**Line-following race car: product brief**

**Who and why**
- A school robotics team enters one self-driving car a year in the Micom Car Rally. It steers itself along a white line against the clock.
- Students run it and look after it between heats.

**Fixed by the class**
- One 70 × 60 mm controller board with ten-way ribbon sockets, and one motor driver board.
- One standard servo: 40 × 20 mm case, ears drilled on 48 × 10 mm, 25-tooth output, 0.6 N m at stall, 60° in 0.15 s.
- Two 260-size can motors: 24 mm across, 27 mm long, 2 mm shaft. Each gives 1.5 mN m at 8,300 rpm and 6.8 mN m at stall.
- Eight AA rechargeable cells.

**Track**
- Indoors and dry; black lane 300 mm wide with a 20 mm white line.
- Curves of 600 mm radius on the line, and square corners.
- Slopes up to 10°, each climbed in a few seconds; small steps at the track's joints.
- A white gate opens ahead of the car to start the run.

**Targets**
- 2 m/s or more on the level.
- Climb and cross the slopes without grounding or losing the line.
- Turn either way on a 300 mm radius, measured at the middle of the rear axle.
- Start by itself when the gate opens.
- Mass ready to race: under 1 kg.
- With the wheels straight: at most 500 mm long, 300 mm wide and 150 mm high, leads included.
- One switch, reached from the side, cuts drive and steering.
- All cells change without tools.

**Making it**
- One car a year, by a small precision machine shop.
- No moulds or dedicated press tools for a single car, and no carbon-fibre work.

**Design reasoning**

**What the track asks of two small motors**

The class parts are heavy before I draw anything: eight cells at 26 g are 208 g, and servo and motors add about 100 g. I budget 730 g for the car. With metal plates my estimate rises to about 820 g, so I size on that: 8.0 N of weight. A 10° slope then pulls back with 8.0 × sin 10° = 1.4 N. On 54 mm tyres, with two driven wheels, that is 1.4 × 27 / 2 = 19 mN m each. For strength I put the whole 8 N on one wheel, with 8 N sideways at the tread.

One 3:1 gear stage would stall at 6.8 × 3 × 0.92 = 19 mN m, just where the slope begins. A single 9:1 stage with a 12-tooth pinion of module 0.5 needs a 108-tooth gear, 54 mm across, as large as the tyre. So I use two stages of 12:36. At 85% efficiency they give 11.5 mN m at 922 rpm, which is 2.6 m/s, and 52 mN m at stall. Brass pinions run against acetal gears with 3 mm faces. The last mesh carries 52 / 9 = 5.8 N at stall, about 10 MPa at the acetal tooth's root.

**Driving the wheels that steer**

Driving the rear wheels would leave the front simple. But in a tight corner the front wheels stand at about 33° on average, and more than half of a front wheel's thrust (sin 33° = 0.54) then pulls the nose round. Rear thrust gives none of that, so I drive the front. Fixed motors with a single universal joint per wheel would make wheel speed swing between 0.75 and 1.33 of shaft speed at 41°. Instead each motor rides on a milled aluminium carrier with its gears and wheel, and only its two wires have to flex.

The wheel axle crosses the steering axis, so one through-kingpin is impossible. I use two stainless studs per side, one in the deck and one in a lower axle plate, each in a 3 × 6 × 2.5 mm flanged bearing. The lower one sees about 24 N, 7 mm above its plate: 170 N mm on a 3 mm stud, or 65 MPa. Four posts with pilots in reamed holes keep upper and lower studs in line.

The rear wheels roll freely on separate half-axles. With 180 mm of track and a 200 mm turn, the outer wheel runs 290 / 110 = 2.6 times as fast as the inner, so a solid axle would scrub.

**Looking round the corner**

If the sensors were fixed to the chassis 245 mm ahead of the front axle, they would sit 372 mm ahead of the rear one. On a 600 mm curve they would be √(372² + 600²) − 600 = 106 mm off the line. I put them on a boom that turns with the steering. On the same curve the boom stands at about 15° and the error falls to about 50 mm, within a row that reaches 58 mm each way. Seven sensors stand no more than 20 mm apart across the car, the width of the line. At 2 m/s, 245 mm gives 122 ms of warning, and the servo needs 100 ms for 40° unloaded.

The servo stands upright on the centre line and turns boom and tie rods through one plate. At 40° of boom the inner wheel stands at 41° and the outer at 25°; ideal geometry asks 23.5° of the outer. The linkage would straighten at 46°, so a pin in the deck stops it at 41°. About 50 g acting at 200 mm is 0.002 kg m², and bringing that to 7 rad/s in 50 ms takes 0.28 N m. Scrubbing two tyres, 2 N each at 17 mm, adds about 0.07 N m. The servo's 0.6 N m at stall covers both at the start of a swing. Near full speed little is left, so a loaded swing takes longer than 100 ms; how much longer is to be tested.

**Keeping the sensors down on a slope**

A rigid boom would meet a rise of 245 × tan 10° = 43 mm at a slope's foot. A pin hinge solves that but needs a spring as well. A creased leaf of 0.8 mm polycarbonate, 100 mm across, is hinge and spring in one, and stays stiff in the steering's plane. Acetal skids hold the bar's backing 4.5 mm off the track. I estimate 0.4 N on the skids on the level and 0.8 N at a slope's foot, but they barely touch over a crest. The boom is a 1.5 mm aluminium ladder with 6.3 mm rails. Its root screws stand 91 mm apart, so 0.28 N m becomes a push and pull of 3 N.

**Two supplies, two boards, one short frame**

With everything stalled, motors and servo draw 5.2 A and I expect their cells to sag to about 3.7 V, which would reset the processor. So four cells under the deck feed the power side and four in the tail feed the logic. The controller stands over the driver board, which keeps the car short.

The sensor ribbon arches over the steering and splits, five wires under each rail. Motor leads hang in slack loops and are tied to a post beside each can, so steering does not work the solder tags. The drive switch's knob stands 5.5 mm beyond the driver board's edge. A small board on the sensor head looks forward for the gate.

**Making one car**

For one car every made part is cut from stock. Deck and axle plate are 2 mm 6061-T6; the rear plate is 1.5 mm. Posts, kingpins and axles are turned, gears hobbed, and rims turned from ABS, which takes the cement that holds the sponge. The tyre's silicone skin is cut flat and wrapped. The bracket is cut and creased hot. Boards are etched and routed. Bearings, ball links, fasteners, connectors and cell holders are bought.

I build each carrier on the bench, pressing bearings so that no force passes through the balls. The carriers stand on the axle plate, then come stays and deck, and the servo drops in through the deck. Rear axle, boom, boards, cells and wheels follow. The servo lifts out again once the boom is off. A carrier comes out only after the deck or the axle plate, so changing a kingpin bearing is slow, the price of a rigid kingpin mounting; the team has yet to say whether that suits it between heats.

**Against the brief**

- Speed: to be tested. The calculation gives 2.6 m/s, as long as total drag stays below 2 × 11.5 / 27 = 0.85 N.
- Climbing: torque met, 52 against 19 mN m. Grip is to be tested: with half the weight in front the tyres need a friction of 0.35, and more as weight shifts to the rear. I estimate 0.85 A per motor, above the 0.75 A of its resettable fuse, so climbs must stay short; its trip curve must show that it bears a few seconds.
- Grounding: to be tested. At a sharp crest the lowest screw heads behind the front axle clear by about 2 mm. At a slope's foot the sensor bar's nose, 24 mm ahead of the skids' soles, clears by only 4.5 − 24 × tan 10° = 0.3 mm, so the backing's nose must be bevelled. The skids' ramps rise only 1 mm; the height of the track's steps is still to be asked.
- Line on slopes: to be tested, because of the light skid contact at crests; if the skids lift, the bracket needs a sharper crease.
- Curves: met on geometry, with about 8 mm of the sensor row to spare. Grip is not shown: 2 m/s needs a friction of 2² / (0.6 × 9.81) = 0.68. Square corners are to be tested, once their entry speed is worked out.
- Turning radius: met, 127 / tan 33° = about 200 mm both ways, against 300 mm.
- Gate start: provided for; to be tested.
- Mass: met on estimate, about 820 g against 1 kg. Aluminium costs weight that carbon would save.
- Size: met, 422 × 205 mm and about 94 mm high over the leads, within 500 × 300 × 150 mm. At full lock the sensor head swings about 210 mm off the centre line, beyond the lane's edge; I have yet to learn whether the track is clear there.
- Switch: met. It cuts the 5.2 A to motors and servo, is rated 6 A and leaves the logic running.
- Cells: met. One holder opens downward, the other to the tail, and the cells snap in.
- Class parts and one car a year without moulds: met, drawn at class sizes and cut from stock, with no carbon fibre.

Two more weak spots stay open. A boom hanging at full lock passes only about 1 mm over the deck's wing, so the steering plate must sit higher; the gears run open and need a cover. Until then both need a look before each run.

design.py (build123d, millimetres) builds the pieces and their assembly, and ends with product, the parts list, where each made piece names the folder of its shop programs. Its other words: bodies: what moves as one, the first standing still; joins: how the copies of a body hold; joints: a tree, each at 0 in the pose drawn; stops: copies that meet at the end of a range; loops: pins that close a linkage; couples: gears, screws, belts and cables; rolls: how it runs on the floor; cables: drawn only; order: each copy with the way it comes from, and how far; show: about six seconds of the product at work; along: threaded on before the wire is fixed; bends: pressed aside as the other moves; yearly: how many are made in a year; spec: the ratings, loads, sizes and flows of such a product; drives: what moves each axis. Part 1 of 3:

FILE: design.py
"""Micom Car Rally line racer: front-wheel drive on two steered carriers, and a sensor boom that swings with the steering.

The car heads toward -x, so its left is -y. The origin lies on the floor under the middle of the front axle."""

from functools import cache
from math import acos, asin, atan2, cos, degrees, hypot, pi, radians, sin, sqrt, tan

from build123d import *


ON_BASE = (Align.CENTER, Align.CENTER, Align.MIN)
UNDER = (Align.CENTER, Align.CENTER, Align.MAX)
UP = (0, 0, 1)
SIDES = (-1, 1)  # left, right

# Holes
M3_CLEAR, M2_CLEAR, M25_CLEAR = 3.2, 2.2, 2.7
PITCH = {2: 0.4, 2.5: 0.45, 3: 0.5}
POINT_ANGLE = 118
LEAD_IN = 0.3
EDGE_BREAK = 0.3
NUT_H, WASHER_T, LOCK_WASHER_T = {2: 1.6, 3: 2.4}, 0.5, 0.4

# Stance
WHEELBASE = 127
KINGPIN_Y = 73
TYRE_D, TYRE_W, SKIN_T = 54, 25, 0.5
AXLE_Z = TYRE_D / 2
WHEEL_OFFSET = 4.5  # kingpin to the wheel's inner face
BOOM_POSE = 2
BOOM_LOCK = 41  # each way from straight ahead, to the stop pin; the program keeps within 40
BOOM_PITCH = 11  # up and down, onto a slope of 10 degrees and over its crest

# Rim, measured from its inner face
RIM_D, RIM_BORE, DISH_FLOOR_D = 43, 40, 37
HUB_D, HUB_FACE, HUB_PLAY = 12, 4.2, 0.05
WEB_IN, WEB_OUT, RECESS_D = 15.5, 18, 8.5
DRIVE_SLOT = 1.6
CORE_D, CORE_BORE = TYRE_D - 2 * SKIN_T, RIM_D - 1.2  # the sponge is stretched over the rim and cemented to it
LAP_ANGLE, LAP_GLUE, TUCK_R, SEAM_AT = 24, 0.05, 10, 100  # the skin's first end is tucked under its last
SKIN_R = TYRE_D / 2 - SKIN_T
LAP_R = SKIN_R - SKIN_T - LAP_GLUE
TUCK_ANGLE = degrees(acos((LAP_R - TUCK_R) / (SKIN_R - TUCK_R)))

# Axles and bearings
AXLE_D, PIN_D = 4, 1.5
AXLE_BORE = AXLE_D + 0.05  # of what slides onto an axle
AXLE_TIP = WHEEL_OFFSET + WEB_IN + HUB_PLAY  # from the kingpin outward; the wheel screw seats its washers on the tip, clear of the hub
WHEEL_PIN_AT = WEB_IN + HUB_PLAY - HUB_FACE - PIN_D / 2  # from the axle's tip
AXLE_TAP, AXLE_DRILL = 6, 7.4
FRONT_AXLE_L, REAR_AXLE_L = 34.5, 70.5
WHEEL_BEARING = dict(bore=4, outside=8, width=3, flange=9.2, shoulder=5.6)  # MF84ZZ
KINGPIN_BEARING = dict(bore=3, outside=6, width=2.5, flange=7.2, shoulder=4.3)  # MF63ZZ
FLANGE_T, END_FLOAT = 0.6, 0.1
AXLE_SEAT, KINGPIN_SEAT = WHEEL_BEARING["outside"] - 0.01, KINGPIN_BEARING["outside"] - 0.01  # a light press in aluminium
BLOCK_SEAT = WHEEL_BEARING["outside"] - 0.04  # and in acetal
NOSE_D, NOSE_L = 5.4, 0.5  # bears on a wheel bearing's inner ring only
COLLAR_D, COLLAR_L = 10, 5

# Decks
PLATE_T, THIN_T = 2, 1.5
DECK_Z, FLOOR_PLATE_Z = 46.5, 9
DECK_TOP, FLOOR_PLATE_TOP = DECK_Z + PLATE_T, FLOOR_PLATE_Z + PLATE_T
SPACER_D, SPACER_H = 6, 3
OIL_SLOT = (1, 61, 10, 3)  # x, y, length, width
REAR_PLATE_Z = FLOOR_PLATE_TOP - THIN_T
DECK_WINDOWS = [(85, -14, 30, 22), (85, 14, 30, 22), (121, 0, 16, 34)]  # x, y, length, width
STANDOFF_D, STANDOFF_L = 4.2, 6  # M3, self-clinching

# Four posts run from axle plate to deck, and their pilots keep the upper and lower kingpins in line
CHASSIS_POSTS = [(x, s * y) for x, y in ((-22, 7), (42, 11)) for s in SIDES]
CHASSIS_POST_D, CHASSIS_POST_L, CHASSIS_TAP, CHASSIS_DRILL = 7, DECK_Z - FLOOR_PLATE_TOP, 8.6, 10.1
PILOT_HOLE, PILOT_L = 4.5, PLATE_T - 0.2
PILOT_D = PILOT_HOLE - 0.03

# Standard-size servo, 40 x 20 with ears on 48 x 10 and a 25-tooth spline
SERVO_L, SERVO_W, SERVO_X = 40.4, 20, 10
SERVO_EAR_L, SERVO_EAR_T, SERVO_BELOW, SERVO_ABOVE = 55, 2.5, 27, 9
SERVO_TOP = DECK_TOP + 2  # its lid stands out of the deck, 1.7 under the inner rod ends
SERVO_EAR_Z = SERVO_TOP - SERVO_ABOVE
SERVO_WINDOW = (SERVO_EAR_L + 1, SERVO_W + 0.3)  # steadies the case, and lets the ears through
SERVO_HOLES = [(SERVO_X + a * 24, b * 5) for a in SIDES for b in SIDES]
SPLINE_D, SPLINE_TEETH, SPLINE_Z, SPLINE_H = 5.9, 25, SERVO_TOP + 2, 4
POST_L = SERVO_EAR_Z - FLOOR_PLATE_TOP
POST_TAP, POST_DRILL = 7.5, 9
HORN_D, HORN_T, HORN_PILOT, HORN_HOLES = 20, 2.5, 8.5, [(0, -7), (0, 7)]

# Carrier: x to the tail, y inboard from the kingpin, z up from the axle; the same piece serves both sides
KNUCKLE_FRONT, KNUCKLE_OUT, KNUCKLE_IN, KNUCKLE_H, KNUCKLE_R = -5.5, -7.5, 6.5, 19, 1
WING_FRONT, WING_REAR, WING_OUT, CARRIER_H, WING_FILLET = 7, 21, -2, 29, 3.5
BRIDGE_FRONT, BRIDGE_END, BRIDGE_T = 9.5, 21.5, 4.5
BRIDGE_SCREWS = [(14, s * (CARRIER_H - BRIDGE_T) / 2) for s in SIDES]
BRIDGE_TAP, BRIDGE_DRILL = 4.5, 6
MOTOR_PLATE_T = 2.5
MOTOR_FACE = BRIDGE_END + MOTOR_PLATE_T
ARM_SCREW, ARM_DOWEL, DOWEL_D, DOWEL_DEPTH = (13.5, 9), (11, 2), 2.5, 4
PIN_PRESS = 0.02  # dowel and lay pin in the carrier
ARM_Z = CARRIER_H / 2
KNUCKLE_TOP = KNUCKLE_H / 2 + FLANGE_T  # over the kingpin bearing's flange
KINGPIN_SHOULDER_D, KINGPIN_SHOULDER_H, KINGPIN_TOP = 4.2, 0.5, 55
KINGPIN_L, KINGPIN_HOLE = 7.5, KINGPIN_BEARING["bore"] + 0.03
KINGPIN_BODY_D, KINGPIN_FLATS, KEY_H = 6, 4.5, 2  # the flats hold a kingpin while its lock nut is turned
LOWER_STUD_L, PLAIN_SHANK = 7, 1.5  # the studs are plain where they enter the plates
LOWER_SEAT = AXLE_Z - KNUCKLE_TOP - FLOOR_PLATE_TOP

# Two stages of 12 : 36, module 0.5, 9 : 1 in all
MODULE, PINION_TEETH, GEAR_TEETH, SHIFT, BACKLASH = 0.5, 12, 36, 0.3, 0.04
CENTRES = MODULE * (PINION_TEETH + GEAR_TEETH) / 2
MOTOR_X = 2 * CENTRES
GEAR_W, PINION_W, GEAR_HUB_D, GEAR_HUB_L = 3, 4.5, 8, 3.8
LAY_PIN_D, LAY_PIN_L, LAY_SHANK_D, LAY_PLAY = 2.5, 24, 4.5, 0.2
LAY_L = BRIDGE_END - KNUCKLE_IN - 2 * LAY_PLAY
LAY_TEETH_AT = 4.3
WHEEL_GEAR_Y = KNUCKLE_IN + FLANGE_T + END_FLOAT
GEAR_PIN_AT = NOSE_L + GEAR_HUB_L / 2
LAY_GEAR_Y = KNUCKLE_IN + LAY_PLAY + LAY_TEETH_AT + PINION_W
PINION_Y = LAY_GEAR_Y - (PINION_W - GEAR_W) / 2

# RC-260 can motor
MOTOR_D, CAN_L, MOTOR_L, MOTOR_SHAFT_D, MOTOR_SHAFT_L = 23.8, 21, 26.9, 2, 9.5
KNURL_D, KNURL_L = MOTOR_SHAFT_D + 0.03, 6.5  # at the shaft's end
PINION_BORE, LAY_BORE, LAY_GEAR_BORE = MOTOR_SHAFT_D, LAY_PIN_D + 0.05, LAY_SHANK_D - 0.08
MOTOR_BOSS_D, MOTOR_SCREWS = 6.2, [(0, -8.5), (0, 8.5)]
BOSS_HOLE, CRIMP = MOTOR_BOSS_D + 0.05, (3.5, 0.8, 2)
TAG_AT, TAG_ANGLE, TAG_R = 24, 25, 13.5  # its solder tags
LEAD_POST_X, LEAD_POST_D, LEAD_POST_L, WAIST_D = 15, 4.5, 17.5, 3.5  # behind the can; the leads are tied to its waist
TIE_AT, TIE_W, TIE_PLAY, LEAD_SPREAD = 11, 2.5, 0.1, 2.9  # from the motor's face

# Steering: ball links with M3 shanks and 4.8 balls
STEERING_PLATE_Z = 60  # a hanging boom passes over the deck's wings and the stays at full lock
OUTER_BALL = (32, 11)  # on the carrier
INNER_BALL = (27, 3.5)  # under the steering plate
OUTER_STUD_L, INNER_STUD_L = 14, 6
BALL_D, BALL_RISE, ROD_END_L, ROD_END_BORE = 4.8, 4.5, 17, 10
ROD_Z = STEERING_PLATE_Z - BALL_RISE
RISER_H = ROD_Z - BALL_RISE - (AXLE_Z + ARM_Z + PLATE_T)
ROD_L = hypot(OUTER_BALL[0] - INNER_BALL[0], KINGPIN_Y - OUTER_BALL[1] - INNER_BALL[1])
TURNBUCKLE_L, STAY_ROD_L = 42, 32
STOP_PIN, STOP_PIN_D, STOP_PIN_L, STOP_PIN_TOP = (-25.5, 0), 3, 10, 56  # in the deck, between the steering plate's two nuts
STAY_OUTER, STAY_INNER = (-10, 65), (-13, 13.5)  # fixed stays
PIVOT_BALL_H = 4.5
STAY_SEAT_Z = DECK_Z - NUT_H[2] - PIVOT_BALL_H
LUG_Z = AXLE_Z + KNUCKLE_TOP + END_FLOAT + KINGPIN_SHOULDER_H
LUG_W, LUG_TOE, LUG_BORE, LUG_SLOT, LUG_REACH = 8, 7, 3.05, KINGPIN_FLATS + 0.1, hypot(STAY_OUTER[0], KINGPIN_Y - STAY_OUTER[1])

# Bracket and boom; the boom's sizes run down its slope from the bracket's bend
BRACKET_T, BRACKET_R, BEND_X, BRACKET_HALF = 0.8, 1, -23.5, 50
BRACKET_PRELOAD = 3  # degrees that it is creased further than it sits
BRACKET_REAR, BRACKET_REAR_HALF, BRACKET_FLANGE = -8, 24, 15
BRACKET_HOLES = [(-19, s * 21) for s in SIDES]
SLOPE = 12
BOOM_T = THIN_T
BOOM_L, BOOM_TAPER, RAIL_W, TIP_HALF = 222, 10, 6.3, 12.9
RUNG_FIRST, RUNG_PITCH, RUNG_W, BAY_R = 71, 53, 5, 3
BOOM_HOLES = [(-5.5, s * 45.5) for s in SIDES]
WIRE_STATIONS, SLEEVE_L = (45, 80, 120, 160), 6  # the wires are taped under the rails at the first and the last
TIP_LUG = (11, 5, 5)  # length, width, height
TIP_LUG_AT, TIP_LUG_HOLES = 5.5 - BOOM_L, 2.75
TIP_LUG_Y = TIP_HALF - TIP_LUG[1] / 2
STOP_NUT_Z = STEERING_PLATE_Z - BRACKET_T - SPACER_H  # on spacers, the bracket's nuts hang low enough to meet the stop pin

# Sensor head; its sizes run from the middle of the bar
BOARD_T = 1.6
BAR_X, BAR_Z = -245, 6
BAR_TOP = BAR_Z + BOARD_T
BAR_OUTLINE = [(-23, 0, 0), (-23, 8, 14), (-12, 23, 14), (-4, 71, 7), (14.5, 71, 10), (6.5, 18, 20), (6.5, 0, 0)]
SKID_HOLES = [(2.5, s * 67) for s in SIDES]
SKID_D, SKID_H, SOLE_D, SKID_RAMP = 8, BAR_Z - THIN_T, 3, 1
SPIGOT_D, SPIGOT_H = 4, THIN_T - 0.1  # the skid reaches up through the backing, to give its screw two diameters of thread
SENSORS = [(-7, 0)] + [(x, s * y) for s in SIDES for x, y in ((-6.5, 20), (-2.5, 39), (0.5, 58))]  # no further apart than the line is wide
SENSOR_PADS = [(x, s * y) for s in SIDES for x, y in ((-0.5, 3), (3.5, 28), (6, 45), (9, 59))]  # the right one of the middle two is the gate's
SUPPLY_PADS = [(4.5, s * 36) for s in SIDES]
GATE_PADS = [(-17.5, y) for y in (-3, 0, 3)]
CHEEK_H, CHEEK_FRONT, CHEEK_REAR, TAB_L, TAB_X, TAB_PLAY = 16, -12.5, 14, 8, -3, 0.2
GATE_W = 2 * (TIP_HALF + BOARD_T)
GATE_PAD_Z = 5
NOTCH_W, NOTCH_RELIEF = BOOM_T + 0.05, 1.1  # in each cheek, for a rail's tip

# Rear axle
OUTER_BLOCK_Y, INNER_BLOCK_Y, BLOCK_T = 72.5, 26, 6
OUTER_BLOCK_R, OUTER_BLOCK_SCREWS = 9.5, (-6, 6)
INNER_BLOCK_X, INNER_BLOCK_SCREWS = (-12, 7), (-8.5, 2)  # from the axle
BLOCK_TAP, BLOCK_DRILL = 8.2, 9.2
DOWEL_L, BLOCK_DOWEL_HOLE = 6, DOWEL_D - 0.04  # a dowel between each block's two screws
OUTER_BLOCK_DOWEL, INNER_BLOCK_DOWEL = sum(OUTER_BLOCK_SCREWS) / 2, sum(INNER_BLOCK_SCREWS) / 2

# Boards; their holes and sockets run from their middles
DRIVER_X, DRIVER_SIZE = 87, (66, 80)
DRIVER_Z = DECK_Z + STANDOFF_L
DRIVER_TOP = DRIVER_Z + BOARD_T
DRIVER_HOLES = [(x, s * 35) for x in (-14, 17) for s in SIDES]
DRIVER_SPARE_HOLES = [(27.5, s * 35) for s in SIDES]
CONTROLLER_X, CONTROLLER_SIZE, CONTROLLER_Z = 98, (70, 60), 72.5
FRONT_PILLARS, FRONT_PILLAR_L = [(-31, -26), (-19.5, 18)], CONTROLLER_Z - DRIVER_TOP
REAR_PILLARS = [(WHEELBASE + INNER_BLOCK_SCREWS[1] - CONTROLLER_X, s * INNER_BLOCK_Y) for s in SIDES]
DRIVER_PILLARS = [(x + CONTROLLER_X - DRIVER_X, y) for x, y in FRONT_PILLARS]
# x, y, turn; at turn 0 the pin rows run along x
CONTROLLER_PORTS = {"sensors": (-29.5, -10, 90), "servo": (-29.5, 12, 90), "driver": (-13.5, -24.3, 180), "extra": (8, -24.3, 180)}
DRIVER_PORT = (CONTROLLER_PORTS["driver"][0] + CONTROLLER_X - DRIVER_X, -17, 180)  # the ribbon is soldered in here, and unplugs at the controller
TERMINAL_SIZE, TERMINAL_EXIT = (17.8, 6.2, 6), 4
LOGIC_SOCKET = (30, 10, 90)
MOTOR_SOCKETS = [(-29, -5, 90), (-29, 5, 90)]
SERVO_SOCKET, PACK_SOCKET = (-29, 17, 90), (7.7, 35.2, 0)
XH, PH = dict(pitch=2.5, width=5.8, height=7), dict(pitch=2, width=4.5, height=6)  # JST; each cell pack has a plug that fits no other socket
STOP_SWITCH, SWITCH_SIZE, SWITCH_PITCH = (-3.9, 36.2, 0), (12.7, 6.6, 6.7), 4.7  # slides along the car
SWITCH_PIN_HOLE, SWITCH_PINS = 1.8, [(STOP_SWITCH[0] + k * SWITCH_PITCH, STOP_SWITCH[1]) for k in (-1, 0, 1)]
KNOB_W, KNOB_IN, KNOB_OUT, KNOB_TRAVEL = 3.9, 2, 6, 3  # its knob stands out beyond both boards
PACK_PIN_PITCH, PACK_PIN, PACK_PIN_HOLE, WAFER_H, PACK_PLUG_TOP = 3.96, 1.14, 1.7, 3.2, 16.4  # JST VH
PACK_PINS = [(PACK_SOCKET[0] + s * PACK_PIN_PITCH / 2, PACK_SOCKET[1]) for s in SIDES]
SERVO_PADS, EXTRA_PADS = [(-17.5, 9), (-17.5, 6)], [(11, -24), (8, -24)]
RIBBON_PITCH, WIRE_D, RIBBON_EXIT, PLUG_RISE = 1.27, 1.2, 11.5, 2.8

# AA cells and their holders
CELL_D, CELL_L, CELL_BAY, CRADLE_D, CRADLE_GAP = 14.3, 50.3, 55, 14.6, 13.6  # IEC HR6
CONTACT_T, CONTACT_D, TAG_OUT, RETURN_RISE = 0.3, 9.5, 2, 8
PACK_X, PACK_SIZE, PACK_PITCH, PACK_WALL = 85, (58, 68, 21), 16, 1.5
PACK_CELL_Z, PACK_SCREWS = -12, [(a * 22, b * PACK_PITCH) for a in SIDES for b in SIDES]
TAIL_X, TAIL_SIZE, TAIL_WALL = 142.5, (16.5, 116, 34), 1.2
TAIL_CELL_X, TAIL_CELL_Z, TAIL_END = 0.5, (11, 25.7), 2
TAIL_SCREWS = [(TAIL_CELL_X, s * 33) for s in SIDES]
TAIL_SLITS = (2.5, 54.5)  # in its top wall, from the middle
TAIL_PITCH = TAIL_CELL_Z[1] - TAIL_CELL_Z[0]
STUD_PITCH, STUD_D, STUD_H = 12.7, 5.8, 3.5  # a 9 V snap


# ---------------------------------------------------------------- sketches and features that several pieces share
def outline(corners):
    """A polygon of (x, y, corner radius)."""
    with BuildSketch() as sketch:
        Polygon(*[corner[:2] for corner in corners], align=None)
        for x, y, radius in corners:
            if radius:
                fillet(sketch.vertices().sort_by_distance((x, y, 0))[0], radius)
    return sketch.sketch


def both_sides(half):
    """The corners of one side, from the centre line back to it, and their mirror image."""
    side = [corner for corner in half if corner[1]]
    return [(x, -y, r) for x, y, r in side] + side[::-1]


def drill(places, d, depth, tap=0, tap_depth=0):
    """A blind hole with its drill point, down from each place; a thread is drawn at its major diameter."""
    r = d / 2
    mouth = [(tap / 2, 0), (tap / 2, -tap_depth), (r, -tap_depth)] if tap else [(r, 0)]
    with BuildPart() as tool:
        with BuildSketch(Plane.XZ):
            Polygon((0, 0), *mouth, (r, -depth), (0, -depth - r / tan(radians(POINT_ANGLE / 2))), align=None)
        revolve(axis=Axis.Z)
    return [place * tool.part for place in places]


def tapped(places, d, tap_depth, depth):
    return drill(places, d - PITCH[d], depth, d, tap_depth)


def lead_ins(d, *places):
    """The chamfer at the mouth of a bore, down from each place."""
    with BuildPart() as tool:
        Cone(d / 2, d / 2 + LEAD_IN, LEAD_IN, align=UNDER)
    return [place * tool.part for place in places]


def both_ends(length):
    return Pos(0, 0, length), Rot(180, 0, 0)


def turned(profile):
    """A half section of (radius, z) to revolve."""
    with BuildSketch(Plane.XZ) as sketch:
        Polygon(*profile, align=None)
    return sketch.sketch


def tube(bore, d, length, edge=0.2):
    """The half section of a tube with chamfered ends."""
    return [(bore / 2, 0), (d / 2 - edge, 0), (d / 2, edge), (d / 2, length - edge), (d / 2 - edge, length), (bore / 2, length)]


def tip_d(teeth):
    return MODULE * (teeth + 2 + 2 * shift(teeth))


def shift(teeth):
    return SHIFT if teeth == PINION_TEETH else -SHIFT


@cache
def gear(teeth):
    """Involute teeth of 20 degrees, the first on +x."""
    angle, pitch_r, tip = radians(20), MODULE * teeth / 2, tip_d(teeth) / 2
    base, root = pitch_r * cos(angle), tip - 2.25 * MODULE
    half = (MODULE * (pi / 2 + 2 * shift(teeth) * tan(angle)) - BACKLASH) / (2 * pitch_r) + tan(angle) - angle
    start = max(base, root)

    def flank(r, tooth, side):
        roll = acos(base / max(r, base))
        turn = 2 * pi * tooth / teeth + side * (half - tan(roll) + roll)
        return r * cos(turn), r * sin(turn)

    with BuildSketch() as sketch:
        with BuildLine():
            for k in range(teeth):
                for side in SIDES:
                    ThreePointArc(*[flank(r, k, side) for r in (start, (start + tip) / 2, tip)])
                    if root < base:
                        Line(flank(root, k, side), flank(base, k, side))
                Line(flank(tip, k, -1), flank(tip, k, 1))
                Line(flank(root, k, 1), flank(root, k + 1, -1))
        make_face()
    return sketch.sketch


def spline():
    with BuildSketch() as sketch:
        steps = [(SPLINE_D / 2 - 0.25 * (k % 2), pi * k / SPLINE_TEETH) for k in range(2 * SPLINE_TEETH)]
        Polygon(*[(r * cos(a), r * sin(a)) for r, a in steps], align=None)
    return sketch.sketch


def moved(points, dx):
    return [(x + dx, y) for x, y in points]


def mirrored(*points):
    return [(x, s * y) for x, y in points for s in SIDES]


# ---------------------------------------------------------------- chassis
# The plates' reamed holes, by diameter
AXLE_PLATE_FITS = {KINGPIN_HOLE: mirrored((0, KINGPIN_Y)), PILOT_HOLE: CHASSIS_POSTS}
DECK_FITS = {**AXLE_PLATE_FITS, STOP_PIN_D - PIN_PRESS: [STOP_PIN]}
DOWEL_HOLE, BLOCK_DOWELS = DOWEL_D + 0.05, mirrored((OUTER_BLOCK_DOWEL, OUTER_BLOCK_Y), (INNER_BLOCK_DOWEL, INNER_BLOCK_Y))


def make_deck():
    """The main plate: from kingpin to kingpin, and back to the rear axle."""
    ears = [c for x in sorted({x + DRIVER_X for x, _ in DRIVER_HOLES}) for c in ((x - 8, 33, 3), (x - 3.5, 39.5, 4), (x + 3.5, 39.5, 4), (x + 8, 33, 3))]
    half = [(-30, 8, 4), (-20, 17, 6), (-9.5, 21, 5), (-8.5, 62, 4), (-6, 66, 4), (-6, 73, 3), (0, 78.5, 4), (6, 73, 3), (6.5, 65, 10), (17, 30, 10), (31, 21, 12), (58, 21, 4),
            (58, 33, 3), *ears, (118, 33, 3), (122, 37, 3), (134, 37, 5)]
    with BuildPart() as deck:
        with BuildSketch():
            add(outline(both_sides(half)))
            with Locations((SERVO_X, 0)):
                RectangleRounded(*SERVO_WINDOW, 1.5, mode=Mode.SUBTRACT)
            for x, y, length, width in DECK_WINDOWS:
                with Locations((x, y)):
                    RectangleRounded(length, width, 4, mode=Mode.SUBTRACT)
            with Locations(*mirrored(OIL_SLOT[:2])):
                SlotOverall(*OIL_SLOT[2:], mode=Mode.SUBTRACT)
        extrude(amount=PLATE_T, dir=UP)
        with Locations(*mirrored(*[(WHEELBASE + x, INNER_BLOCK_Y) for x in INNER_BLOCK_SCREWS]), *moved(PACK_SCREWS, PACK_X)):
            Hole(M3_CLEAR / 2)
        with Locations(*mirrored(STAY_INNER)):
            Hole(M2_CLEAR / 2)
        with Locations(*moved(DRIVER_HOLES, DRIVER_X)):
            Hole(STANDOFF_D / 2)
        for d, places in DECK_FITS.items():
            with Locations(*places):
                Hole(d / 2)
            add(lead_ins(d, *[Pos(x, y) * Rot(180, 0, 0) for x, y in places]), mode=Mode.SUBTRACT)
    return deck.part


def make_axle_plate():
    """Carries the lower kingpins and the servo's posts"""
    half = [(-27, 11, 4), (-8, 18, 8), (-5.5, 73, 3), (0, 78, 3.8), (5.5, 73, 3), (13, 20, 12), (47, 15.5, 4)]
    with BuildPart() as plate:
        with BuildSketch():
            add(outline(both_sides(half)))
            with Locations((SERVO_X, 0)):
                RectangleRounded(36, 18, 6, mode=Mode.SUBTRACT)
        extrude(amount=PLATE_T, dir=UP)
        with Locations(*SERVO_HOLES):
            Hole(M3_CLEAR / 2)
        for d, places in AXLE_PLATE_FITS.items():
            with Locations(*places):
                Hole(d / 2)
            add(lead_ins(d, *[Pos(x, y, PLATE_T) for x, y in places]), mode=Mode.SUBTRACT)
    return plate.part


def make_rear_plate():
    """Under the rear axle; it carries the four blocks and the tail battery."""
    half = [(-14, 62, 6), (-10, 76, 2), (10, 76, 2), (12, 60, 4), (23, 56, 3)]
    with BuildPart() as plate:
        with BuildSketch():
            add(outline(both_sides(half)))
            with Locations((4, 0)):
                RectangleRounded(22, 34, 5, mode=Mode.SUBTRACT)
        extrude(amount=THIN_T, dir=UP)
        with Locations(*mirrored(*[(x, OUTER_BLOCK_Y) for x in OUTER_BLOCK_SCREWS], *[(x, INNER_BLOCK_Y) for x in INNER_BLOCK_SCREWS]),
                       *moved(TAIL_SCREWS, TAIL_X - WHEELBASE)):
            Hole(M3_CLEAR / 2)
        with Locations(*BLOCK_DOWELS):
            Hole(DOWEL_HOLE / 2)
        add(lead_ins(DOWEL_HOLE, *[Pos(x, y, THIN_T) for x, y in BLOCK_DOWELS]), mode=Mode.SUBTRACT)
    return plate.part


def make_chassis_post():
    """z = 0 is its seat on the axle plate; a pilot stands out at each end"""
    r, pilot, top = CHASSIS_POST_D / 2, PILOT_D / 2, CHASSIS_POST_L + PILOT_L
    with BuildPart() as post:
        revolve(turned([(0, -PILOT_L), (pilot - LEAD_IN, -PILOT_L), (pilot, LEAD_IN - PILOT_L), (pilot, 0), (r, 0), (r, CHASSIS_POST_L), (pilot, CHASSIS_POST_L),
                        (pilot, top - LEAD_IN), (pilot - LEAD_IN, top), (0, top)]), axis=Axis.Z)
        add(tapped([Pos(0, 0, top), Pos(0, 0, -PILOT_L) * Rot(180, 0, 0)], 3, CHASSIS_TAP, CHASSIS_DRILL), mode=Mode.SUBTRACT)
    return post.part


def make_servo_post():
    with BuildPart() as post:
        revolve(turned(tube(0, SPACER_D, POST_L, LEAD_IN)), axis=Axis.Z)
        add(tapped(both_ends(POST_L), 3, POST_TAP, POST_DRILL), mode=Mode.SUBTRACT)
    return post.part


def plain_spacer(length, d=SPACER_D):
    with BuildPart() as spacer:
        revolve(turned(tube(M3_CLEAR, d, length)), axis=Axis.Z)
    return spacer.part


def make_spacer():
    return plain_spacer(SPACER_H)


def make_ball_riser():
    return plain_spacer(RISER_H, 5)


def make_front_pillar():
    """Tapped M3 from both ends, so that the controller comes off by itself."""
    with BuildPart() as pillar:
        revolve(turned(tube(0, SPACER_D, FRONT_PILLAR_L)), axis=Axis.Z)
        Hole((3 - PITCH[3]) / 2)
        with Locations(*both_ends(FRONT_PILLAR_L)):
            Hole(3 / 2, depth=POST_TAP)
    return pillar.part


def make_rear_pillar():
    return plain_spacer(CONTROLLER_Z - DECK_TOP)


FLATS = [(s * (KINGPIN_FLATS + KINGPIN_BODY_D) / 2, 0) for s in SIDES]


def make_upper_kingpin():
    """z = 0 is the underside of its collar, whose flats lie in the stay lug's slot; the M3 stud points up."""
    r, top = KINGPIN_BEARING["bore"] / 2, KINGPIN_TOP - LUG_Z
    tip = -KINGPIN_SHOULDER_H - KINGPIN_L
    with BuildPart() as pin:
        revolve(turned([(0, tip), (r - LEAD_IN, tip), (r, tip + LEAD_IN), (r, -KINGPIN_SHOULDER_H), (KINGPIN_SHOULDER_D / 2, -KINGPIN_SHOULDER_H),
                        (KINGPIN_SHOULDER_D / 2, 0), (KINGPIN_BODY_D / 2, 0), (KINGPIN_BODY_D / 2, KEY_H), (r, KEY_H), (r, top - LEAD_IN), (r - LEAD_IN, top),
                        (0, top)]), axis=Axis.Z)
        with Locations(*FLATS):
            Box(KINGPIN_BODY_D, KINGPIN_BODY_D, KEY_H, align=ON_BASE, mode=Mode.SUBTRACT)
    return pin.part


def make_lower_kingpin():
    """z = 0 is its seat on the axle plate; the M3 stud points down, and the body takes a spanner"""
    r, seat = KINGPIN_BEARING["bore"] / 2, LOWER_SEAT
    body, tip = seat - KINGPIN_SHOULDER_H, seat + KINGPIN_L
    with BuildPart() as pin:
        revolve(turned([(0, -LOWER_STUD_L), (r - LEAD_IN, -LOWER_STUD_L), (r, LEAD_IN - LOWER_STUD_L), (r, 0), (KINGPIN_BODY_D / 2, 0), (KINGPIN_BODY_D / 2, body),
                        (KINGPIN_SHOULDER_D / 2, body), (KINGPIN_SHOULDER_D / 2, seat), (r, seat), (r, tip - LEAD_IN), (r - LEAD_IN, tip), (0, tip)]), axis=Axis.Z)
        with Locations(*FLATS):
            Box(KINGPIN_BODY_D, KINGPIN_BODY_D, body, align=ON_BASE, mode=Mode.SUBTRACT)
    return pin.part


def make_stay_lug():
    """Keyed on the upper kingpin's flats, under the deck; its foot carries the stay's outer ball, so the stay keeps both from turning."""
    taper = asin((LUG_W - LUG_TOE) / (2 * LUG_REACH))
    with BuildPart() as lug:
        with BuildSketch():
            Circle(LUG_W / 2)
            with Locations((LUG_REACH, 0)):
                Circle(LUG_TOE / 2)
            Polygon(*[(x + d / 2 * sin(taper), s * d / 2 * cos(taper)) for x, d, s in ((0, LUG_W, 1), (0, LUG_W, -1), (LUG_REACH, LUG_TOE, -1), (LUG_REACH, LUG_TOE, 1))], align=None)
        extrude(amount=STAY_SEAT_Z - LUG_Z)
        Cylinder(LUG_W / 2, DECK_Z - LUG_Z, align=ON_BASE)
        Box(LUG_SLOT, LUG_W + 2, KEY_H, align=ON_BASE, mode=Mode.SUBTRACT)
        Hole(LUG_BORE / 2)
        add(lead_ins(LUG_BORE, Pos(0, 0, KEY_H) * Rot(180, 0, 0)), mode=Mode.SUBTRACT)
        with Locations((LUG_REACH, 0)):
            Hole(2 / 2)  # M2
    return lug.part


# ---------------------------------------------------------------- steered carriers
def carrier_outline():
    """Knuckle and wing, seen along the axle."""
    return outline(both_sides([(KNUCKLE_FRONT, KNUCKLE_H / 2, KNUCKLE_R), (WING_FRONT, KNUCKLE_H / 2, WING_FILLET), (WING_FRONT, CARRIER_H / 2, 0), (WING_REAR, CARRIER_H / 2, 0)]))


def knuckle_outline():
    """The knuckle's end, which stands out beyond the wing and its fillets."""
    return outline(both_sides([(x, KNUCKLE_H / 2, KNUCKLE_R) for x in (KNUCKLE_FRONT, WING_FRONT)]))


@cache
def make_carrier():
    with BuildPart() as carrier:
        with BuildSketch(Plane.XZ.offset(-KNUCKLE_IN)):
            add(carrier_outline())
        extrude(amount=KNUCKLE_IN - WING_OUT, dir=(0, -1, 0))
        with BuildSketch(Plane.XZ.offset(-WING_OUT)):
            add(knuckle_outline())
        extrude(amount=WING_OUT - KNUCKLE_OUT, dir=(0, -1, 0))
        with Locations(*[(BRIDGE_FRONT, KNUCKLE_IN, z) for _, z in BRIDGE_SCREWS]):
            Box(WING_REAR - BRIDGE_FRONT, BRIDGE_END - KNUCKLE_IN, BRIDGE_T, align=(Align.MIN, Align.MIN, Align.CENTER))
        with Locations(Plane.XZ):
            Hole(AXLE_SEAT / 2)
            with Locations((CENTRES, 0)):
                Hole((LAY_PIN_D - PIN_PRESS) / 2)
        Hole(KINGPIN_SEAT / 2)
        with Locations(ARM_SCREW):
            Hole(3 / 2)  # M3
        dowels = [Pos(*ARM_DOWEL, ARM_Z), Pos(*ARM_DOWEL, -ARM_Z) * Rot(180, 0, 0)]
        add(drill(dowels, DOWEL_D - PIN_PRESS, DOWEL_DEPTH + 1), mode=Mode.SUBTRACT)
        add([*lead_ins(AXLE_SEAT, Pos(0, KNUCKLE_IN) * Rot(-90, 0, 0), Pos(0, KNUCKLE_OUT) * Rot(90, 0, 0)),
             *lead_ins(KINGPIN_SEAT, *[Rot(turn, 0, 0) * Pos(0, 0, KNUCKLE_H / 2) for turn in (0, 180)]),
             *lead_ins(LAY_PIN_D - PIN_PRESS, Pos(CENTRES, KNUCKLE_IN) * Rot(-90, 0, 0)), *lead_ins(DOWEL_D - PIN_PRESS, *dowels)], mode=Mode.SUBTRACT)
        add(tapped([Pos(x, BRIDGE_END, z) * Rot(-90, 0, 0) for x, z in BRIDGE_SCREWS], 2, BRIDGE_TAP, BRIDGE_DRILL), mode=Mode.SUBTRACT)
    return carrier.part


def make_motor_plate():
    half = [(BRIDGE_FRONT, CARRIER_H / 2, 1.5), (MOTOR_X + 1, CARRIER_H / 2, 8), (MOTOR_X + LEAD_POST_X + 3, 2.5, 3)]
    with BuildPart() as plate:
        extrude(outline(both_sides(half)), amount=MOTOR_PLATE_T, dir=UP)
        with Locations(*BRIDGE_SCREWS, *moved(MOTOR_SCREWS, MOTOR_X)):
            Hole(M2_CLEAR / 2)
        with Locations((CENTRES, 0)):
            Hole(LAY_BORE / 2)
        with Locations((MOTOR_X, 0)):
            Hole(BOSS_HOLE / 2)
        add(lead_ins(BOSS_HOLE, Pos(MOTOR_X, 0, MOTOR_PLATE_T)) + lead_ins(LAY_BORE, Pos(CENTRES, 0) * Rot(180, 0, 0)), mode=Mode.SUBTRACT)
        with Locations((MOTOR_X + LEAD_POST_X, 0)):
            Hole(2 / 2)  # M2
    return plate.part


def make_lead_post():
    with BuildPart() as post:
        revolve(turned(tube(M2_CLEAR, LEAD_POST_D, LEAD_POST_L)), axis=Axis.Z)
        with BuildSketch(Plane.XY.offset(TIE_AT - TIE_PLAY)):
            Circle(LEAD_POST_D)
            Circle(WAIST_D / 2, mode=Mode.SUBTRACT)
        extrude(amount=TIE_W + 2 * TIE_PLAY, mode=Mode.SUBTRACT)
    return post.part


def make_steering_arm():
    corners = [(7, -2, 2), (14, -2, 6), (37, 7, 4), (37, 14, 4), (19, 21, 4), (9, 19, 3), (7, 8, 6)]
    with BuildPart() as arm:
        extrude(outline(corners), amount=PLATE_T, dir=UP)
        with Locations(ARM_SCREW, OUTER_BALL):
            Hole(M3_CLEAR / 2)
        with Locations(ARM_DOWEL):
            Hole(DOWEL_HOLE / 2)
    return arm.part


@cache
def make_motor_pinion():
    with BuildPart() as pinion:
        extrude(gear(PINION_TEETH), amount=PINION_W, dir=UP)
        Hole(PINION_BORE / 2)  # pressed on the knurl of the motor's shaft
        add(lead_ins(PINION_BORE, *both_ends(PINION_W)), mode=Mode.SUBTRACT)
    return pinion.part


@cache
def make_lay_pinion():
    with BuildPart() as pinion:
        revolve(turned(tube(0, LAY_SHANK_D, LAY_L, LEAD_IN)), axis=Axis.Z)
        with BuildSketch(Plane.XY.offset(LAY_TEETH_AT)):
            add(gear(PINION_TEETH))
        extrude(amount=PINION_W, dir=UP)
        Hole(LAY_BORE / 2)  # runs on its pin
        add(lead_ins(LAY_BORE, *both_ends(LAY_L)), mode=Mode.SUBTRACT)
    return pinion.part


@cache
def make_lay_gear():
    with BuildPart() as wheel:
        extrude(gear(GEAR_TEETH), amount=GEAR_W, dir=UP)
        Hole(LAY_GEAR_BORE / 2)  # pressed on the knurl of the lay pinion's shank
        add(lead_ins(LAY_GEAR_BORE, *both_ends(GEAR_W)), mode=Mode.SUBTRACT)
    return wheel.part


@cache
def make_wheel_gear():
    with BuildPart() as wheel:
        Cylinder(NOSE_D / 2, NOSE_L, align=ON_BASE)
        with Locations((0, 0, NOSE_L)):
            Cylinder(GEAR_HUB_D / 2, GEAR_HUB_L, align=ON_BASE)
        with BuildSketch(Plane.XY.offset(NOSE_L + GEAR_HUB_L)):
            add(gear(GEAR_TEETH))
        extrude(amount=GEAR_W, dir=UP)
        Hole(AXLE_BORE / 2)
        add(lead_ins(AXLE_BORE, Rot(180, 0, 0)), mode=Mode.SUBTRACT)
        with Locations(Plane.YZ.shift_origin((0, 0, GEAR_PIN_AT))):
            Hole(PIN_D / 2)
    return wheel.part


# ---------------------------------------------------------------- axles and wheels
FRONT_AXLE_PINS = (WHEEL_PIN_AT, AXLE_TIP + WHEEL_GEAR_Y + GEAR_PIN_AT)


def axle(length, pins):
    """z = 0 is the wheel's end, tapped M2.5; spring pins cross it."""
    with BuildPart() as shaft:
        revolve(turned(tube(0, AXLE_D, length, LEAD_IN)), axis=Axis.Z)
        add(tapped([Rot(180, 0, 0)], 2.5, AXLE_TAP, AXLE_DRILL), mode=Mode.SUBTRACT)
        with Locations(*[Plane.YZ.shift_origin((0, 0, z)) for z in pins]):
            Hole(PIN_D / 2)
    return shaft.part


def make_front_axle():
    return axle(FRONT_AXLE_L, FRONT_AXLE_PINS)


def make_rear_axle():
    return axle(REAR_AXLE_L, [WHEEL_PIN_AT])


AXLE_SHIM_L = WHEEL_OFFSET + HUB_FACE + KNUCKLE_OUT - FLANGE_T


def make_axle_shim():
    """Between a front wheel's hub and its bearing's inner ring; it is ground to leave the axle 0.1 of end float"""
    with BuildPart() as shim:
        Cylinder(WHEEL_BEARING["shoulder"] / 2, AXLE_SHIM_L, align=ON_BASE)
        Hole(AXLE_BORE / 2)
    return shim.part


def make_collar():
    with BuildPart() as collar:
        bore, r = AXLE_BORE / 2, COLLAR_D / 2
        revolve(turned([(bore, 0), (NOSE_D / 2, 0), (NOSE_D / 2, NOSE_L), (r, NOSE_L), (r, NOSE_L + COLLAR_L), (bore, NOSE_L + COLLAR_L)]), axis=Axis.Z)
        add(lead_ins(AXLE_BORE, *both_ends(NOSE_L + COLLAR_L)), mode=Mode.SUBTRACT)
        with Locations(Plane.XZ.shift_origin((0, 0, NOSE_L + COLLAR_L / 2))):
            Cylinder(3 / 2, r, align=UNDER, mode=Mode.SUBTRACT)  # M3
    return collar.part


@cache
def make_rim():
    """z = 0 is the inner face. A slot in the hub takes the axle's cross pin."""
    r, bore = RIM_D / 2, AXLE_BORE / 2
    with BuildPart() as rim:
        revolve(turned([(RIM_BORE / 2, 0), (r, 0), (r, TYRE_W - LEAD_IN), (r - LEAD_IN, TYRE_W), (RIM_BORE / 2, TYRE_W), (DISH_FLOOR_D / 2, WEB_OUT), (RECESS_D / 2, WEB_OUT),
                        (RECESS_D / 2, WEB_IN), (bore, WEB_IN), (bore, HUB_FACE + LEAD_IN), (bore + LEAD_IN, HUB_FACE), (HUB_D / 2, HUB_FACE), (HUB_D / 2, WEB_IN),
                        (RIM_BORE / 2, WEB_IN)]), axis=Axis.Z)
        with Locations((0, 0, HUB_FACE)):
            Box(HUB_D + 1, DRIVE_SLOT, PIN_D, align=ON_BASE, mode=Mode.SUBTRACT)
    return rim.part


def make_tyre_core():
    """Sponge, cut a little small"""
    with BuildPart() as core:
        Cylinder(CORE_D / 2, TYRE_W, align=ON_BASE)
        Hole(CORE_BORE / 2)
    return core.part


def make_tyre_skin():
    """Self-adhesive silicone sheet, wrapped round the sponge; its first end sinks in under the last, which laps it up to +x."""
    tuck = Vector(SKIN_R - TUCK_R, 0).rotate(Axis.Z, TUCK_ANGLE)
    with BuildPart() as skin:
        with BuildSketch():
            with BuildLine():
                faces = []
                for t in (0, SKIN_T):
                    under = CenterArc((0, 0), LAP_R + t, -LAP_ANGLE, LAP_ANGLE)
                    rise = CenterArc(tuck, TUCK_R + t, 0, TUCK_ANGLE)
                    Line(under @ 1, rise @ 0)
                    tread = CenterArc((0, 0), SKIN_R + t, TUCK_ANGLE, 360 - TUCK_ANGLE)
                    faces.append((under @ 0, tread @ 1))
                for ends in zip(*faces):
                    Line(*ends)
            make_face()
        extrude(amount=TYRE_W, dir=UP)
    return skin.part


BLOCK_BASE = FLOOR_PLATE_TOP - AXLE_Z
BLOCK_TOP = DECK_Z - AXLE_Z


def dowel_hole(x):
    mouth = Pos(x, BLOCK_BASE, BLOCK_T / 2) * Rot(90, 0, 0)
    return drill([mouth], BLOCK_DOWEL_HOLE, DOWEL_L) + lead_ins(BLOCK_DOWEL_HOLE, mouth)


def make_outer_block():
    """Drawn flat: y is up from the axle, z runs along it."""
    with BuildPart() as block:
        with BuildSketch():
            Circle(OUTER_BLOCK_R)
            Rectangle(2 * OUTER_BLOCK_R, -BLOCK_BASE, align=(Align.CENTER, Align.MAX))
        extrude(amount=BLOCK_T)
        Hole(BLOCK_SEAT / 2)
        add(lead_ins(BLOCK_SEAT, *both_ends(BLOCK_T)) + dowel_hole(OUTER_BLOCK_DOWEL), mode=Mode.SUBTRACT)
        add(tapped([Pos(x, BLOCK_BASE, BLOCK_T / 2) * Rot(90, 0, 0) for x in OUTER_BLOCK_SCREWS], 3, BLOCK_TAP, BLOCK_DRILL), mode=Mode.SUBTRACT)
    return block.part


def make_inner_block():
    """A bearing block that is also the pillar between rear plate and deck"""
    front, rear = INNER_BLOCK_X
    with BuildPart() as block:
        extrude(outline([(front, BLOCK_BASE, 0), (rear, BLOCK_BASE, 0), (rear, BLOCK_TOP, 0), (front, BLOCK_TOP, 0)]), amount=BLOCK_T, dir=UP)
        Hole(BLOCK_SEAT / 2)
        add(lead_ins(BLOCK_SEAT, *both_ends(BLOCK_T)) + dowel_hole(INNER_BLOCK_DOWEL), mode=Mode.SUBTRACT)
        ends = [Pos(x, y, BLOCK_T / 2) * Rot(turn, 0, 0) for x in INNER_BLOCK_SCREWS for y, turn in ((BLOCK_BASE, 90), (BLOCK_TOP, -90))]
        add(tapped(ends, 3, BLOCK_TAP, BLOCK_DRILL), mode=Mode.SUBTRACT)
    return block.part


# ---------------------------------------------------------------- boom and sensor head
BEND_OUTSIDE = BRACKET_R + BRACKET_T
FLANGE_FRAME = Pos(BEND_X, 0, -BEND_OUTSIDE) * Rot(0, -SLOPE, 0) * Pos(0, 0, BEND_OUTSIDE)  # the top of the bracket's sloping flange
WING_CORNERS = [(BEND_X, BRACKET_HALF, 0), (BRACKET_REAR, BRACKET_REAR_HALF, 0), (BRACKET_REAR, 12, 0), (BRACKET_REAR - 4, 8, 0)]
FLANGE_CORNERS = [(-BRACKET_FLANGE, 38, 0), (-10, BRACKET_HALF, 0), (0, BRACKET_HALF, 0)]


def make_steering_plate():
    with BuildPart() as plate:
        with BuildSketch():
            add(outline([(-23, -25, 1), (-8, -25, 2), (4, -12.5, 22), (37, -10.5, 6), (37, 10.5, 6), (4, 12.5, 22), (-8, 25, 2), (-23, 25, 1),
                         (-23, 12, 2), (-16.5, 0, 13), (-23, -12, 2)]))
            with Locations((17.5, 0)):
                SlotOverall(10, 6, mode=Mode.SUBTRACT)
        extrude(amount=THIN_T, dir=UP)
        with Locations(*BRACKET_HOLES, *HORN_HOLES, *mirrored(INNER_BALL)):
            Hole(M3_CLEAR / 2)
        with Locations(*mirrored((BRACKET_HOLES[0][0], 15.5))):
            Hole(M2_CLEAR / 2)
        Hole((HORN_PILOT + 0.1) / 2)
    return plate.part


def make_bracket():
    """z = 0 is its top, under the steering plate."""
    with BuildPart() as bracket:
        extrude(outline(both_sides(WING_CORNERS)), amount=BRACKET_T, dir=(0, 0, -1))
        with BuildSketch(Plane.YZ.offset(BEND_X)):
            Rectangle(2 * BRACKET_HALF, BRACKET_T, align=(Align.CENTER, Align.MAX))
        revolve(axis=Axis((BEND_X, 0, -BEND_OUTSIDE), (0, -1, 0)), revolution_arc=SLOPE)
        flange = Plane(FLANGE_FRAME)
        with BuildSketch(flange):
            add(outline(both_sides(FLANGE_CORNERS)))
        extrude(amount=BRACKET_T, dir=-flange.z_dir)
        with Locations(*BRACKET_HOLES, *[FLANGE_FRAME * Pos(x, y) for x, y in BOOM_HOLES]):
            Hole(M3_CLEAR / 2, depth=2 * BRACKET_T)
    return bracket.part


def rail(x, inward=0):
    """Half the boom's width at x, to the rail's outer edge or so far inside it."""
    return BRACKET_HALF + (x + 8) * tan(radians(BOOM_TAPER)) - inward


def make_boom():
    """A ladder of two rails and three rungs, open at both ends; the rails' tips lie in the cheeks' notches."""
    rungs = [-RUNG_FIRST - k * RUNG_PITCH for k in range(3)]
    root, last = rungs[0] + RUNG_W / 2, rungs[-1] - RUNG_W / 2
    tip_in = TIP_HALF - TIP_LUG[1] - 0.5
    half = [(last, rail(last, RAIL_W), BAY_R), (14 - BOOM_L, tip_in, 10), (-BOOM_L, tip_in, 1), (-BOOM_L, GATE_W / 2, 0.5), (13 - BOOM_L, GATE_W / 2, 20),
            (-8, BRACKET_HALF, 20), (-0.3, BRACKET_HALF, 1), (-0.3, 31, 1.5), (-10, 31, 3), (-10, rail(-10, RAIL_W + 1.5), BAY_R),
            (root, rail(root, RAIL_W), BAY_R)]
    with BuildPart() as boom:
        with BuildSketch():
            add(outline(both_sides(half)))
            for rear, front in zip(rungs, rungs[1:]):
                bay = [(x, rail(x, RAIL_W), BAY_R) for x in (front + RUNG_W / 2, rear - RUNG_W / 2)]
                add(outline(both_sides(bay)), mode=Mode.SUBTRACT)
        extrude(amount=BOOM_T, dir=UP)
        chamfer(boom.faces().filter_by(Axis.Z).edges(), EDGE_BREAK)
        with Locations(*BOOM_HOLES):
            Hole(M3_CLEAR / 2)
        with Locations(*mirrored((BOOM_HOLES[0][0], 35.5), (TIP_LUG_AT + TIP_LUG_HOLES, TIP_LUG_Y))):
            Hole(M2_CLEAR / 2)
    return boom.part


def make_tip_lug():
    """Sits on a rail's tip: one M2 thread for the rail, one across it for the cheek."""
    with BuildPart() as lug:
        Box(*TIP_LUG, align=ON_BASE)
        with Locations((TIP_LUG_HOLES, 0), Plane.XZ.shift_origin((-TIP_LUG_HOLES, 0, TIP_LUG[2] / 2))):
            Hole(2 / 2)
    return lug.part


SLOPE_FRAME = Pos(0, 0, STEERING_PLATE_Z) * FLANGE_FRAME
CHEEK_SCREW = (SLOPE_FRAME * Pos(TIP_LUG_AT - TIP_LUG_HOLES, 0, BOOM_T + TIP_LUG[2] / 2)).position - Vector(BAR_X, 0, BAR_TOP)
RAIL_TIP = (SLOPE_FRAME * Pos(-BOOM_L, 0, BOOM_T / 2)).position - Vector(BAR_X, 0, BAR_TOP)
TAB_SLOTS = [(TAB_X, s * (TIP_HALF + BOARD_T / 2), 0) for s in SIDES] + [(CHEEK_FRONT - BOARD_T / 2, 0, 90)]


def standing_board(front, rear, tab_x, top_r=(0.5, 0.5)):
    """The outline of a board that stands on the bar, with a tab that goes into it."""
    a, b = tab_x - TAB_L / 2, tab_x + TAB_L / 2
    return outline([(front, 0, 0), (a, 0, 1.1), (a, -BOARD_T, 0), (b, -BOARD_T, 0), (b, 0, 1.1), (rear, 0, 0.5), (rear, CHEEK_H, top_r[1]), (front, CHEEK_H, top_r[0])])

def make_cheek():
    """A side of the head; its notch sets the bar level and takes a knock on the rail's tip."""
    with BuildPart() as cheek:
        with BuildSketch() as side:
            add(standing_board(CHEEK_FRONT, CHEEK_REAR, TAB_X, (0.5, 9)))
            with Locations((CHEEK_SCREW.X, CHEEK_SCREW.Z)):
                SlotOverall(7, M2_CLEAR, rotation=SLOPE, mode=Mode.SUBTRACT)
            with Locations(Pos(RAIL_TIP.X, RAIL_TIP.Z) * Rot(0, 0, SLOPE)):
                Rectangle(CHEEK_REAR, NOTCH_W, align=(Align.MIN, Align.CENTER), mode=Mode.SUBTRACT)
                with Locations(*mirrored((NOTCH_RELIEF / 2, NOTCH_W / 2))):
                    Circle(NOTCH_RELIEF / 2, mode=Mode.SUBTRACT)
            fillet(side.vertices().sort_by_distance((CHEEK_REAR, RAIL_TIP.Z + (CHEEK_REAR - RAIL_TIP.X) * tan(radians(SLOPE)), 0))[:2], 0.5)
        extrude(amount=BOARD_T, dir=UP)
        with Locations((-6, 9.5)):
            with GridLocations(2.54, 2.54, 3, 3):
                Hole(1 / 2)
    return cheek.part


def make_gate_board():
    """Faces forward and sees the start gate open."""
    with BuildPart() as board:
        extrude(standing_board(-GATE_W / 2, GATE_W / 2, 0), amount=BOARD_T, dir=UP)
    return board.part


def make_sensor_bar():
    with BuildPart() as bar:
        with BuildSketch():
            add(outline(both_sides(BAR_OUTLINE)))
            for x, y, turn in TAB_SLOTS:
                with Locations((x, y)):
                    SlotCenterToCenter(TAB_L + 1.6, BOARD_T + TAB_PLAY, rotation=turn, mode=Mode.SUBTRACT)
        extrude(amount=BOARD_T, dir=UP)
        with Locations(*SKID_HOLES):
            Hole(M2_CLEAR / 2)
    return bar.part


def make_bar_backing():
    """Shades each sensor from its neighbours, and leaves room for the wires' solder joints"""
    with BuildPart() as backing:
        with BuildSketch():
            add(outline(both_sides(BAR_OUTLINE)))
            with Locations(*SENSORS):
                RectangleRounded(5.5, 9, 1.5, mode=Mode.SUBTRACT)
            with Locations(GATE_PADS[1]):
                SlotOverall(10, 4, rotation=90, mode=Mode.SUBTRACT)
        extrude(amount=THIN_T, dir=UP)
        with Locations(*SENSOR_PADS, *SUPPLY_PADS):
            Hole(M3_CLEAR / 2)
        with Locations(*SKID_HOLES):
            Hole((SPIGOT_D + 0.2) / 2)
    return backing.part


def make_skid():
    """Two skids ride on the track and keep the sensors 4 above it; a shallow ramp takes the track's joints"""
    r = SKID_D / 2
    with BuildPart() as skid:
        revolve(turned([(1, SPIGOT_H), (SPIGOT_D / 2, SPIGOT_H), (SPIGOT_D / 2, 0), (r, 0), (r, SKID_RAMP - SKID_H), (SOLE_D / 2, -SKID_H), (1, -SKID_H)]), axis=Axis.Z)  # M2 through
    return skid.part


# ---------------------------------------------------------------- boards
def plain_board(size, holes, *pin_holes):
    with BuildPart() as board:
        Box(*size, BOARD_T, align=ON_BASE)
        with Locations(*holes):
            Hole(M3_CLEAR / 2)
        for d, pins in pin_holes:
            with Locations(*pins):
                Hole(d / 2)
    return board.part


def make_driver_board():
    return plain_board(DRIVER_SIZE, DRIVER_HOLES + DRIVER_SPARE_HOLES + DRIVER_PILLARS, (PACK_PIN_HOLE, PACK_PINS), (SWITCH_PIN_HOLE, SWITCH_PINS))


def make_controller_board():
    return plain_board(CONTROLLER_SIZE, FRONT_PILLARS + REAR_PILLARS)


# ---------------------------------------------------------------- bought parts
def make_screw(d, length):
    """ISO 7045 pan head with a cross recess."""
    head, high = {2: (4, 1.6), 2.5: (5, 2.1), 3: (5.6, 2.4)}[d]
    with BuildPart() as screw:
        revolve(turned([(0, -length), (0.38 * d, -length), (d / 2, 0.12 * d - length), (d / 2, 0), (head / 2, 0), (head / 2, high), (0, high)]), axis=Axis.Z)
        fillet(screw.edges().group_by(Axis.Z)[-1].filter_by(GeomType.CIRCLE), high / 2)
        with Locations((0, 0, high)):
            for turn in (0, 90):
                Box(d, d / 5, high / 2, rotation=(0, 0, turn), align=UNDER, mode=Mode.SUBTRACT)
    return screw.part


def make_button_screw(length):
    """ISO 7380 M3, with a hexagon socket."""
    with BuildPart() as screw:
        revolve(turned([(0, -length), (1.15, -length), (1.5, 0.35 - length), (1.5, 0), (2.85, 0), (2.85, 0.25), (2.6, 0.66), (1.9, 1.3), (1.25, 1.65), (0, 1.65)]), axis=Axis.Z)
        with BuildSketch(Plane.XY.offset(1.65)):
            RegularPolygon(1, 6, major_radius=False)
        extrude(amount=-1, mode=Mode.SUBTRACT)
    return screw.part


def make_nut(d, lock=False):
    """ISO 4032, or ISO 10511 with its nylon ring."""
    flats = {2: 4, 3: 5.5}[d]
    with BuildPart() as nut:
        with BuildSketch():
            RegularPolygon(flats / 2, 6, major_radius=False)
        extrude(amount=NUT_H[d])
        if lock:
            revolve(turned([(0, NUT_H[d]), (2.6, NUT_H[d]), (2.6, 3.6), (2.2, 4), (0, 4)]), axis=Axis.Z)
        Hole(d / 2)
    return nut.part


def make_washer(d=7, hole=M3_CLEAR):
    with BuildPart() as washer:
        Cylinder(d / 2, WASHER_T, align=ON_BASE)
        Hole(hole / 2)
    return washer.part


def make_standoff():
    """Self-clinching and tapped through; z = 0 lies flush with the sheet's far face."""
    with BuildPart() as standoff:
        Cylinder(STANDOFF_D / 2, STANDOFF_L, align=ON_BASE)
        Hole(3 / 2)
    return standoff.part


def make_lock_washer():
    """DIN 6798 A for M2.5, pressed flat."""
    with BuildPart() as washer:
        with BuildSketch():
            Circle(5.5 / 2)
            with PolarLocations(5.5 / 2, 9):
                Rectangle(1.4, 0.3, mode=Mode.SUBTRACT)
        extrude(amount=LOCK_WASHER_T)
        Hole(M25_CLEAR / 2)
    return washer.part


@cache
def make_pin(d, length):
    with BuildPart() as pin:
        revolve(turned(tube(0, d, length, d / 10)), axis=Axis.Z)
    return pin.part


@cache
def make_stud(length):
    """An M3 set screw or threaded rod, from z = 0 down."""
    with BuildPart() as stud:
        revolve(turned([(r, z - length) for r, z in tube(0, 3, length, 0.35)]), axis=Axis.Z)
    return stud.part


@cache
def make_outer_ring(bore, outside, width, flange, shoulder):
    """z = 0 is the flange's seat; the ring goes down from it."""
    inside = shoulder / 2 + 0.15
    with BuildPart() as ring:
        revolve(turned([(inside, FLANGE_T), (flange / 2, FLANGE_T), (flange / 2, 0), (outside / 2, 0), (outside / 2, FLANGE_T - width + 0.15),
                        (outside / 2 - 0.15, FLANGE_T - width), (inside, FLANGE_T - width)]), axis=Axis.Z)
    return ring.part


@cache
def make_inner_ring(bore, outside, width, flange, shoulder):
    with BuildPart() as ring:
        with Locations((0, 0, FLANGE_T)):
            Cylinder(shoulder / 2, width, align=UNDER)
        Hole(bore / 2)
    return ring.part


def make_servo_case():
    """z = 0 is the underside of the ears, on the output's axis."""
    with BuildPart() as case:
        with BuildSketch(Plane.XY.offset(-SERVO_BELOW)):
            with Locations((SERVO_X, 0)):
                RectangleRounded(SERVO_L, SERVO_W, 1.5)
        extrude(amount=SERVO_BELOW + SERVO_ABOVE)
        with BuildSketch():
            with Locations((SERVO_X, 0)):
                RectangleRounded(SERVO_EAR_L, 18, 1.5)
        extrude(amount=SERVO_EAR_T)
        Cylinder(6.5, SPLINE_Z - SERVO_EAR_Z, align=ON_BASE)
        with Locations((0, 0, SPLINE_Z - SERVO_EAR_Z)):
            Hole(3.05, depth=6)
        with Locations(*SERVO_HOLES):
            Hole(M3_CLEAR / 2)
    return case.part


def make_servo_output():
    with BuildPart() as output:
        Cylinder(3, 6, align=UNDER)
        extrude(spline(), amount=SPLINE_H)
        with Locations((0, 0, SPLINE_H)):
            Hole(3 / 2, depth=6)
    return output.part


def make_servo_horn():
    """A metal disc horn with M3 holes on a 14 circle; z = 0 is its top face."""
    seat = SPLINE_Z + SPLINE_H - STEERING_PLATE_Z
    with BuildPart() as horn:
        Cylinder(HORN_D / 2, HORN_T, align=UNDER)
        Cylinder(HORN_PILOT / 2, SPLINE_H - seat - 0.5, align=UNDER)
        Cylinder(HORN_PILOT / 2, THIN_T, align=ON_BASE)
        with BuildSketch(Plane.XY.offset(seat)):
            add(spline())
        extrude(amount=-SPLINE_H, mode=Mode.SUBTRACT)
        with Locations((0, 0, THIN_T)):
            CounterBoreHole(M3_CLEAR / 2, 2.9, THIN_T - seat - 1)
        with Locations(*HORN_HOLES):
            Hole(3 / 2)
    return horn.part


def make_motor_can():
    """z = 0 is the mounting face; the can lies along +z, and its end cap carries two solder tags."""
    r = MOTOR_D / 2
    with BuildPart() as can:
        revolve(turned([(0, -1.7), (MOTOR_BOSS_D / 2, -1.7), (MOTOR_BOSS_D / 2, 0), (r - 0.8, 0), (r, 0.8), (r, CAN_L), (0, CAN_L)]), axis=Axis.Z)
        Hole((MOTOR_SHAFT_D + 0.06) / 2)
        with Locations(*MOTOR_SCREWS):
            Hole(2 / 2, depth=3.5)
        with Locations(*[(0, s * r, CAN_L) for s in SIDES]):
            Box(*CRIMP, align=UNDER, mode=Mode.SUBTRACT)  # the tabs that are pressed in to hold the cap
    return can.part


def make_motor_cap():
    r = MOTOR_D / 2
    with BuildPart() as cap:
        revolve(turned([(0, CAN_L), (r, CAN_L), (r, MOTOR_L - 1.5), (r - 1.5, MOTOR_L), (3.5, MOTOR_L), (3.5, MOTOR_L + 2), (0, MOTOR_L + 2)]), axis=Axis.Z)
        with Locations(*[Rot(0, 0, s * TAG_ANGLE) * Pos(0, 0, TAG_AT) for s in SIDES]):
            Box(TAG_R, 2, 0.5, align=(Align.MIN, Align.CENTER, Align.CENTER))
    return cap.part


def make_motor_rotor():
    with BuildPart() as rotor:
        revolve(turned([(r, z - MOTOR_SHAFT_L) for r, z in tube(0, MOTOR_SHAFT_D, MOTOR_SHAFT_L + CAN_L - 0.1)]), axis=Axis.Z)
        with Locations((0, 0, LEAD_IN - MOTOR_SHAFT_L)):
            Cylinder(KNURL_D / 2, KNURL_L, align=ON_BASE)
    return rotor.part
